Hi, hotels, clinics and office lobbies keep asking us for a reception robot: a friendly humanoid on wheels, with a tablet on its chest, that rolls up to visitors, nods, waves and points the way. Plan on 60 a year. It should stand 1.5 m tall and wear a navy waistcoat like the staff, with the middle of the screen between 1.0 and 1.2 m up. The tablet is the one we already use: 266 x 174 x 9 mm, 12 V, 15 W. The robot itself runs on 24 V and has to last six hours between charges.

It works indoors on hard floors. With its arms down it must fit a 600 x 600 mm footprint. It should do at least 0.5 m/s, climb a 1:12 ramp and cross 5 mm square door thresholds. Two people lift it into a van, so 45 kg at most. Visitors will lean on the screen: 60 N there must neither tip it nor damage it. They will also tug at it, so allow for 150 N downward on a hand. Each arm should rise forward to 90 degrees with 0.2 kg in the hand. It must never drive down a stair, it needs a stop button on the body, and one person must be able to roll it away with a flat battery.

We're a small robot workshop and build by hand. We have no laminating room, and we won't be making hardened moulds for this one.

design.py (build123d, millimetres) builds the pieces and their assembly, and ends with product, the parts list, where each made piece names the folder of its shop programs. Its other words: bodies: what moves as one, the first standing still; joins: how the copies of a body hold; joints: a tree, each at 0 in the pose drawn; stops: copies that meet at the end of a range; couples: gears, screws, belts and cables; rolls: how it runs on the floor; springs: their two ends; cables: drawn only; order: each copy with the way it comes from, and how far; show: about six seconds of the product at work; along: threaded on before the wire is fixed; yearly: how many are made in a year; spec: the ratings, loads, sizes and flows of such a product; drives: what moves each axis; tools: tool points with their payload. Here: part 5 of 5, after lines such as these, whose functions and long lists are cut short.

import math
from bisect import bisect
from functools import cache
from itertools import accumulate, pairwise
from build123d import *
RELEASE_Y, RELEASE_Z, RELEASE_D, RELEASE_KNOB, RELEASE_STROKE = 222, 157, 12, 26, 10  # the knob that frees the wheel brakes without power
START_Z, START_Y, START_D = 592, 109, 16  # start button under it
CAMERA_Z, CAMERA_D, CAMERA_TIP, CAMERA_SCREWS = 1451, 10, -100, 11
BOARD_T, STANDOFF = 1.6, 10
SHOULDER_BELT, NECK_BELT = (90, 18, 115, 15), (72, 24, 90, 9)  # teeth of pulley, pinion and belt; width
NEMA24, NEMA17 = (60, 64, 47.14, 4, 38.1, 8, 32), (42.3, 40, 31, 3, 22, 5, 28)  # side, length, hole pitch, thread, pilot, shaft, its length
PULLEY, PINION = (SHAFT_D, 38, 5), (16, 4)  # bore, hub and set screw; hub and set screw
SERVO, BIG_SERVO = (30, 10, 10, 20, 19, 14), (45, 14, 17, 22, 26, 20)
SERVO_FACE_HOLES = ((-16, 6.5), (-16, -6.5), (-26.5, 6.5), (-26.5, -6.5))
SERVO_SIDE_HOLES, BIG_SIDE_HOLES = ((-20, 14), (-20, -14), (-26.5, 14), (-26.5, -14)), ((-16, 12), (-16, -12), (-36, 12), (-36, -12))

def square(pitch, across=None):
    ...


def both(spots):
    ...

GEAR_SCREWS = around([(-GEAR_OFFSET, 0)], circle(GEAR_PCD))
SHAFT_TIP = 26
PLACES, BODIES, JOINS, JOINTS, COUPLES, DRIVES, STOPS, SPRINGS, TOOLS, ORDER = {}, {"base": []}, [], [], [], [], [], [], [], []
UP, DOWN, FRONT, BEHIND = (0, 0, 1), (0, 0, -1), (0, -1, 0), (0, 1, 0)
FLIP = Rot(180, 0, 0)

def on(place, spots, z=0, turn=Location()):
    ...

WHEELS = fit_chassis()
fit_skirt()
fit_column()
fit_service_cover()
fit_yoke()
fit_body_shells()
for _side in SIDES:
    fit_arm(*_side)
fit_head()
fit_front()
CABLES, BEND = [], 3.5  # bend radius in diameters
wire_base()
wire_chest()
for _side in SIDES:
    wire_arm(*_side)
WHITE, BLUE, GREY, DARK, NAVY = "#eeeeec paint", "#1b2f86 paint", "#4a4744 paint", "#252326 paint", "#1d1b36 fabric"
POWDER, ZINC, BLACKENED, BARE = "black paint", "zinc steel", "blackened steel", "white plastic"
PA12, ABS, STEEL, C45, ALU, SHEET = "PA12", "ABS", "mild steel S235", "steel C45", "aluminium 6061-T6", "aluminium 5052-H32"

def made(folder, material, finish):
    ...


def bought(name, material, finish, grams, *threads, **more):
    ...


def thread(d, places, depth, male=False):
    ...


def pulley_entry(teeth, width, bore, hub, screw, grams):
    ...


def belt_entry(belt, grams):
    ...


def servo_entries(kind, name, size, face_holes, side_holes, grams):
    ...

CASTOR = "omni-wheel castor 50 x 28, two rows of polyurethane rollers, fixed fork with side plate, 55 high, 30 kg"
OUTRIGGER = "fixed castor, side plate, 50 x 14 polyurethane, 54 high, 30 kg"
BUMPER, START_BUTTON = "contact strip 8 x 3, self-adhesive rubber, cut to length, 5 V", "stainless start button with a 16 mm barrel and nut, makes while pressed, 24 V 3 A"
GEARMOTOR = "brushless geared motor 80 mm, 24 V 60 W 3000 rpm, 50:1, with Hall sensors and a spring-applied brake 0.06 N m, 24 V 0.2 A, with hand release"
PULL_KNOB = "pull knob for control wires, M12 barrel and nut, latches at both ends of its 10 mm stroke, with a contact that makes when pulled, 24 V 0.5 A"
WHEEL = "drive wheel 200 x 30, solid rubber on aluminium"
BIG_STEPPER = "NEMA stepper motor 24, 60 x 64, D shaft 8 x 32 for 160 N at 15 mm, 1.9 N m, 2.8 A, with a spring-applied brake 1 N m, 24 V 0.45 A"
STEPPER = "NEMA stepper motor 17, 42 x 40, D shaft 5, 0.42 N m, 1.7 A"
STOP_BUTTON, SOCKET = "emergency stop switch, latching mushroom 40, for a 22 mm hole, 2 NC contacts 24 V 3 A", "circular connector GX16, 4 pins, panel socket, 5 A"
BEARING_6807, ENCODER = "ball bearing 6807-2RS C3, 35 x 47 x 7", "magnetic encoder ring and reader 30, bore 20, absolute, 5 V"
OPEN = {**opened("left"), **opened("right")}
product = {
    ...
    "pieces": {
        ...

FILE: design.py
        "Twist lid": made("twist_lid", ALU, "aluminium"),
        "Twist hub": made("twist_hub", ALU, "aluminium"),
        "Twist dog": made("twist_dog", C45, BLACKENED),
        "Face plate": made("face_plate", SHEET, "aluminium"),
        "Power board": made("power_board", "FR4", "green"),
        "Control board": made("control_board", "FR4", "green"),
        "Servo board": made("servo_board", "FR4", "green"),
        "Eye board": made("eye_board", "FR4", "black"),
        "Visor": made("visor", "acrylic", "#17161c plastic"),
        "Vest left": made("vest_left", "fabric", NAVY),
        "Vest right": made("vest_right", "fabric", NAVY),
        "Vest back": made("vest_back", "fabric", NAVY),
        "Vest yoke": made("vest_yoke", "fabric", NAVY),
        "Left vest strap": made("left_vest_strap", "fabric", NAVY),
        "Right vest strap": made("right_vest_strap", "fabric", NAVY),
        "Skirt": made("skirt", ABS, WHITE),
        "Skirt panel": made("skirt_panel", ABS, GREY),

        "Front foot": made("front_foot", PA12, BARE),
        "Left foot": made("left_foot", PA12, BARE),
        "Right foot": made("right_foot", PA12, BARE),
        "Left bead": made("left_bead", ABS, BLUE),
        "Right bead": made("right_bead", ABS, BLUE),
        "Rear bead": made("rear_bead", PA12, BLUE),
        "Rear lobe": made("rear_lobe", PA12, WHITE),
        "Left rim": made("left_rim", PA12, DARK),
        "Right rim": made("right_rim", PA12, DARK),
        "Rear rim": made("rear_rim", PA12, DARK),
        "Knee lip": made("knee_lip", PA12, WHITE),
        "Knee ring": made("knee_ring", PA12, "#12142e paint"),
        "Hip front": made("hip_front", ABS, WHITE),
        "Hip panel": made("hip_panel", ABS, GREY),
        "Hip back": made("hip_back", ABS, WHITE),
        "Hip front frame": made("hip_front_frame", PA12, BARE),
        "Hip back frame": made("hip_back_frame", PA12, BARE),
        "Waist front": made("waist_front", PA12, DARK),
        "Waist back": made("waist_back", PA12, DARK),
        "Chest": made("chest", ABS, WHITE),
        "Back": made("back", ABS, WHITE),
        "Chest frame": made("chest_frame", PA12, BARE),
        "Back frame": made("back_frame", PA12, BARE),
        "Collar": made("collar", PA12, BLUE),
        "Neck": made("neck", PA12, WHITE),
        "Face shell": made("face_shell", PA12, WHITE),
        "Head back": made("head_back", PA12, WHITE),
        "Crown": made("crown", PA12, BLUE),
        "Ear ring": made("ear_ring", PA12, BLUE),
        "Ear cap": made("ear_cap", PA12, WHITE),
        "Bezel": made("bezel", PA12, WHITE),
        "Tablet tray": made("tray", PA12, WHITE),
        "Shoulder disc": made("shoulder_disc", PA12, BLUE),
        "Knuckle": made("knuckle", PA12, WHITE),
        "Hand": made("hand", PA12, WHITE),
        "Cap tip": made("cap_tip", PA12, BLUE),
        "Left cap front": made("left_cap_front", PA12, WHITE),
        "Left cap back": made("left_cap_back", PA12, WHITE),
        "Left upper arm front": made("left_upper_front", PA12, WHITE),
        "Left upper arm back": made("left_upper_back", PA12, WHITE),
        "Left forearm front": made("left_fore_front", PA12, WHITE),
        "Left forearm back": made("left_fore_back", PA12, WHITE),
        "Right cap front": made("right_cap_front", PA12, WHITE),
        "Right cap back": made("right_cap_back", PA12, WHITE),
        "Right upper arm front": made("right_upper_front", PA12, WHITE),
        "Right upper arm back": made("right_upper_back", PA12, WHITE),
        "Right forearm front": made("right_fore_front", PA12, WHITE),
        "Right forearm back": made("right_fore_back", PA12, WHITE),
        "Castor fork": bought(CASTOR, "zinc steel", ZINC, 58),
        "Castor wheel": bought(CASTOR, "polyurethane", "dark grey plastic", 60),
        "Outrigger fork": bought(OUTRIGGER, "zinc steel", ZINC, 52),
        "Outrigger wheel": bought(OUTRIGGER, "polyurethane", "dark grey plastic", 30),
        "Gearmotor": bought(GEARMOTOR, "aluminium", "black paint", 1950, thread(5, on(Location(), GEAR_SCREWS), 12)),
        "Gearmotor shaft": bought(GEARMOTOR, "steel", "ground steel", 50, thread(4, [Pos(0, 0, SHAFT_TIP)], 12)),
        "Brake lever": bought(GEARMOTOR, "steel", ZINC, 14),
        "Release barrel": bought(PULL_KNOB, "brass", "nickel", 18, thread(RELEASE_D, [Location()], 14, True)),
        "Release knob": bought(PULL_KNOB, "steel", "red plastic", 20),
        "Release nut": bought(PULL_KNOB, "brass", "nickel", 3, thread(RELEASE_D, [Pos(0, 0, 3)], 3)),
        "Key": bought("parallel key DIN6885 A 3 x 3 x 16, steel C45", C45, "bright steel", 1.1),
        "Pulley key": bought("parallel key DIN6885 A 6 x 6 x 20, steel C45", C45, "bright steel", 5.3),
        "Hub washer": bought("large washer 4.3 x 16 x 1.5", "steel", ZINC, 2.2),
        "Grommet": bought("rubber grommet for a 14 mm hole in 8 mm plate", "rubber", "black rubber", 1.4),
        "Deck grommet": bought("rubber grommet for a 25 mm hole in 8 mm plate", "rubber", "black rubber", 2.9),
        "Ring lug": bought("crimp ring terminal M4, 1.5 mm2, tinned copper", "copper", "nickel", 0.8),
        "Wheel centre": bought(WHEEL, "aluminium", "aluminium", 300),
        "Tyre": bought(WHEEL, "rubber", "black rubber", 300),
        "Bush": bought("sintered bronze bush, flanged, 10 x 13 x 10", "sintered bronze", "bronze", 4.5),
        "Battery": bought("lithium battery pack 24 V 15 Ah, 7S6P, with 40 A protection board, thermistor, XT60 socket, 30 A blade fuse and a charge port fused at 3 A", "lithium cells", "#2457b8 plastic", 2200),
        "Wheel driver": bought("brushless motor driver 24 V 5 A, 10 A peak, RS-485", "aluminium", "black paint", 110),
        "Stepper driver": bought("stepper driver 24 V 3 A, step and direction", "aluminium", "black paint", 100),
        "Converter": bought("DC-DC converter 24 V to 12 V 10 A", "aluminium", "aluminium", 110),
        "Servo converter": bought("DC-DC converter 24 V to 12 V 30 A", "aluminium", "aluminium", 360),
        "Standoff": bought("brass board pillar M3, male-female, 10 high", "brass", "brass", 2.1, thread(3, [Pos(0, 0, STANDOFF)], 7), thread(3, [Location()], 6, True)),
        "Column nut": bought("self-clinching nut M8 for a 10.5 hole", "steel", ZINC, 3.7, thread(8, [Pos(0, 0, 5.5)], 6.9)),
        "Clinch nut": {"bought": "CLINCH M5"},
        "Main switch": bought("rocker switch 30 x 22, 2 poles, 24 V 20 A", "PA6", "black plastic", 14),
        "Charge socket": bought(SOCKET, "zinc", "nickel", 10, thread(16, [Location()], 9, True)),
        "Socket nut": bought(SOCKET, "zinc", "nickel", 2, thread(16, [Pos(0, 0, 3)], 3)),
        "Sonar": bought("ultrasonic range sensor 14 mm, 12 V, RS-485, 0.2 to 2.5 m", "plastic", "black plastic", 6),
        "Floor sensor": bought("infrared drop sensor, 12 V, 20 to 200 mm, open collector that opens when it sees no floor", "plastic", "black plastic", 5),
        "Stair sensor": bought("time-of-flight drop sensor, 12 V, 0.1 to 2 m, open collector that opens unless it sees the floor at its taught distance", "plastic", "black plastic", 6),
        "Left bumper": bought(BUMPER, "rubber", "black rubber", 16, flexible=True),
        "Right bumper": bought(BUMPER, "rubber", "black rubber", 16, flexible=True),
        "Rear bumper": bought(BUMPER, "rubber", "black rubber", 15, flexible=True),
        "Stop button": bought(STOP_BUTTON, "PA6", "red plastic", 28, thread(22, [Location()], 13, True)),
        "Stop contacts": bought(STOP_BUTTON, "PA6", "grey plastic", 32, thread(22, [Location()], 10)),
        "Start button": bought(START_BUTTON, "stainless steel 304", "stainless steel", 11, thread(START_D, [Location()], 12, True)),
        "Start nut": bought(START_BUTTON, "brass", "nickel", 2, thread(START_D, [Pos(0, 0, 3)], 3)),
        "Bearing 6804 inner": {"bought": "BEARING 6804"},
        "Bearing 6804 outer": {"bought": "BEARING 6804"},
        "Bearing 6807 inner": bought(BEARING_6807, "bearing steel", "ground steel", 11),
        "Bearing 6807 outer": bought(BEARING_6807, "bearing steel", "ground steel", 18),
        "Circlip": bought("shaft circlip DIN 471 20 x 1.2, groove 19 x 1.3", "spring steel", "blackened spring steel", 1.3, flexible=True),
        "Twist circlip": bought("shaft circlip DIN 471 35 x 1.5, groove 33 x 1.6", "spring steel", "blackened spring steel", 4, flexible=True),
        "Encoder ring": bought(ENCODER, "steel", BLACKENED, 11),
        "Encoder reader": bought(ENCODER, "plastic", "black plastic", 4),
        "Stop pin": bought("hardened dowel pin 6 m6 x 16, steel, ISO 8734", "hardened steel, 60 HRC", "ground steel", 3.5),
        "Twist pin": bought("hardened dowel pin 4 m6 x 10, steel, ISO 8734", "hardened steel, 60 HRC", "ground steel", 1),
        "Shoulder stepper": bought(BIG_STEPPER, "laminated steel", "black paint", 1250, thread(NEMA24[3], on(Location(), square(NEMA24[2])), 6)),
        "Shoulder stepper shaft": bought(BIG_STEPPER, "stainless steel 303", "ground steel", 12),
        "Neck stepper": bought(STEPPER, "laminated steel", "black paint", 275, thread(NEMA17[3], on(Location(), square(NEMA17[2])), 6)),
        "Neck stepper shaft": bought(STEPPER, "stainless steel 303", "ground steel", 5),
        # The two large pulleys are stock blanks, which their seller bores, keyways, recesses and reams for the stop pin to order
        "Shoulder pulley": pulley_entry(SHOULDER_BELT[0], SHOULDER_BELT[3], *PULLEY, 175),
        "Shoulder pinion": pulley_entry(SHOULDER_BELT[1], SHOULDER_BELT[3], NEMA24[5], *PINION, 11),
        "Shoulder belt": belt_entry(SHOULDER_BELT, 11),
        "Neck pulley": pulley_entry(NECK_BELT[0], NECK_BELT[3], *PULLEY, 112),
        "Neck pinion": pulley_entry(NECK_BELT[1], NECK_BELT[3], NEMA17[5], *PINION, 15),
        "Neck belt": belt_entry(NECK_BELT, 5),
        "Set screw M4x5": {"bought": "ISO4026 M4x5"},
        "Set screw M5x6": {"bought": "ISO4026 M5x6"},
        **servo_entries("Servo", "bus servo 40 x 20 x 40 with idler, 12 V 2.5 A, steel gears 345:1, 3.4 N m stall, absolute encoder, RS-485", SERVO, (), SERVO_SIDE_HOLES, 72),
        **servo_entries("Twist servo", "bus servo 40 x 20 x 40, 12 V 2.5 A, steel gears 345:1, 3.4 N m stall, absolute encoder, RS-485", SERVO, SERVO_FACE_HOLES, (), 68),
        **servo_entries("Big servo", "bus servo 59 x 34 x 44, 12 V 4.4 A, steel gears 272:1, 10.6 N m stall, absolute encoder, RS-485", BIG_SERVO, (), BIG_SIDE_HOLES, 165),
        "Tablet": bought("tablet PC 10.8 inch with touch screen, 12 V 15 W", "glass", "#3b3c3d plastic", 620),
        "Range sensor": bought("time-of-flight range sensor bar, 12 V, RS-485, 0.1 to 4 m", "plastic", "black plastic", 28),
        "Camera": bought("USB camera 2 megapixel with microphones, 5 V", "plastic", "black plastic", 16, thread(3, on(Location(), both([(CAMERA_SCREWS, 0)]), 0, FLIP), 7)),
        "Speaker": bought("round speaker 50 mm, 16 deep, 8 ohm 2 W", "zinc steel", "black", 37),
        "Microphone": bought("wired microphone, electret, 6 across and 2.7 high, 2 V", "aluminium", "black", 0.2),
        "Hand strap": bought("hook-and-loop strap, back to back, 10 x 300", "fabric", NAVY, 1.5, flexible=True),
        "Screw M2.5x6": {"bought": "ISO4762 M2.5x6"},
        "Screw M2.5x8": {"bought": "ISO4762 M2.5x8"},
        "Screw M2.5x10": {"bought": "ISO4762 M2.5x10"},
        "Screw M3x6": {"bought": "ISO4762 M3x6"},
        "Screw M3x8": {"bought": "ISO4762 M3x8"},
        "Screw M3x10": {"bought": "ISO4762 M3x10"},
        "Screw M3x16": {"bought": "ISO4762 M3x16"},
        "Screw M4x8": {"bought": "ISO4762 M4x8"},
        "Screw M4x10": {"bought": "ISO4762 M4x10"},
        "Screw M4x12": {"bought": "ISO4762 M4x12"},
        "Screw M5x10": {"bought": "ISO4762 M5x10"},
        "Screw M8x20": {"bought": "ISO4762 M8x20"},
        "Screw button M3x8": {"bought": "ISO7380 M3x8"},
        "Screw button M3x10": {"bought": "ISO7380 M3x10"},
        "Screw button M4x8": {"bought": "ISO7380 M4x8"},
        "Screw button M4x10": {"bought": "ISO7380 M4x10"},
        "Screw button M4x12": {"bought": "ISO7380 M4x12", "finish": "blackened steel"},
        "Screw button M4x16": {"bought": "ISO7380 M4x16"},
        "Screw button M5x12": {"bought": "ISO7380 M5x12"},
        "Screw button M5x14": {"bought": "ISO7380 M5x14"},
        "Screw button M6x20": {"bought": "ISO7380 M6x20"},
        "Screw tapping 2.9x9.5": {"bought": "TAPPING 2.9x9.5"},
        "Screw tapping 2.9x16": {"bought": "TAPPING 2.9x16"},
        "Screw tapping 4.2x16": {"bought": "TAPPING 4.2x16"},
        "Screw tapping 4.2x22": {"bought": "TAPPING 4.2x22"},
    },
    "bodies": BODIES,
    "joins": JOINS,
    "joints": JOINTS,
    "stops": STOPS,
    "couples": COUPLES,
    "springs": SPRINGS,
    "drives": DRIVES,
    "tools": TOOLS,
    "rolls": {"along": list(FRONT), "wheels": WHEELS},
    # Rails. 24 V: the 15 Ah pack, through its own 30 A fuse and a 4 mm2 lead, 28 A with every motor at its peak; the charge socket feeds the pack's fused port, 2 A.
    # 24 V logic: through a 4 A resettable fuse and the main switch to the logic converter and the stop button.
    # 24 V drives: behind two 30 A relays in series, one on each NC contact of the stop button. The first also needs the controller's permit. The second holds
    # itself from the rail, so that releasing the button starts nothing. The start button charges the rail through 10 ohm and feeds that relay's coil ahead of the resistor,
    # so the coil has 20.6 V from a pack at 21 V, whatever the drives draw, and needs 18; it closes after 0.3 s of precharge.
    # Inhibit: the charger's plug bridges pins 3 and 4 of its socket, and the pulled release knob closes its contact. Either drops the first relay and the brake output
    # on the power board itself, whatever the controller asks, and is reported to it. The drives then wait for the start button.
    # The controller reads the button, the rail and the link between the relays, and gives no permit if a contact has welded.
    # Brakes: the four spring brakes of wheels and shoulders take 1.3 A through the stop button and a transistor that the controller turns on once the motors hold.
    # It chops that transistor against the measured rail, over the freewheel diode: a mean of 24 V lifts the brakes for 0.2 s, and 12 V then holds them off.
    # 12 V servos: the 30 A converter on the drive rail, for 26.3 A with all nine stalled, on a 4 mm2 lead to the servo board. Five chains leave it, each with a
    # resettable fuse, a 10 A plug and flat 0.5 mm2 leads: roll and twist (6.9 A) and elbow and wrist (5 A) of each arm, and the head (2.5 A).
    # 12 V logic: the small converter, 2 A for tablet and sensors behind a 2.6 A resettable fuse. 5 V: the control board's regulator, 1 A. Deck and base plate are tied to minus.
    # Wheels: a 5 A brushless driver each on a 1.5 mm2 lead with a 5 A resettable fuse, with phases and Hall sensors in one cable.
    # Two biased RS-485 buses: one for the servos, one for the wheel drivers, the eight sonars and the range sensor.
    # Each of the four floor sensors and two stair sensors has a lead, a plug and an input of its own, as have the rim's contact strips; on any one the controller stops the wheels.
    # Full speed is for driving forward on both stair sensors. Else it keeps to 0.25 m/s and 45 degrees a second, and stops in 34 mm; the floor sensors lead the castors by 40 and 57.
    # Head yaw and shoulders: a 3 A stepper driver each, behind one 5 A resettable fuse, with step and direction from the control board, which reads their three encoders.
    # The tablet has 12 V and USB from the control board, a USB lead to the camera and the bezel's two microphones; the eye board drives the LEDs and both speakers. There is no fan.
    # Plugs at the control board: JST PH (2 mm) for the 12 V sensors, ZH (1.5 mm, AWG 26) for encoders and stepper drivers, XH (2.5 mm) at both ends of the servo bus lead.
    "cables": CABLES,
    "order": ORDER,
    "show": [
        {"light": True, "seconds": 0.3},
        {"move": {"roll": 300, **OPEN}, "seconds": 1.2},
        {"move": {"head pitch": 12, "right shoulder roll": 35, "right shoulder pitch": 55, "right arm twist": 90, "right elbow": 80}, "seconds": 1.3},
        {"move": {"head pitch": -6, "right arm twist": 50, "right wrist": 45}, "seconds": 0.7},
        {"move": {"head yaw": 50, "head pitch": 0, "right shoulder pitch": 0, "right arm twist": 90, "right elbow": 20, "right wrist": 0,
                  "left shoulder roll": 50, "left shoulder pitch": 70, "left arm twist": 80, "left elbow": 50, "left wrist": -45}, "seconds": 1.6},
        {"move": {"head yaw": 0, "right arm twist": 0, "right elbow": 0, "left shoulder pitch": 0, "left arm twist": 0, "left elbow": 0, "left wrist": 0, **OPEN}, "seconds": 1.2},
        {"move": {"roll": 0, "left shoulder roll": 0, "right shoulder roll": 0}, "seconds": 1},
    ],
    "spec": {"size": [None, None, 1500], "grams": 36000, "volts": 24, "run_hours": 6,
             "loads": [{"on": "Hand-1", "newtons": 150, "way": list(DOWN)}, {"on": "Bezel-1", "newtons": 60, "way": list(BEHIND)}]},  # a visitor's pull and push
}
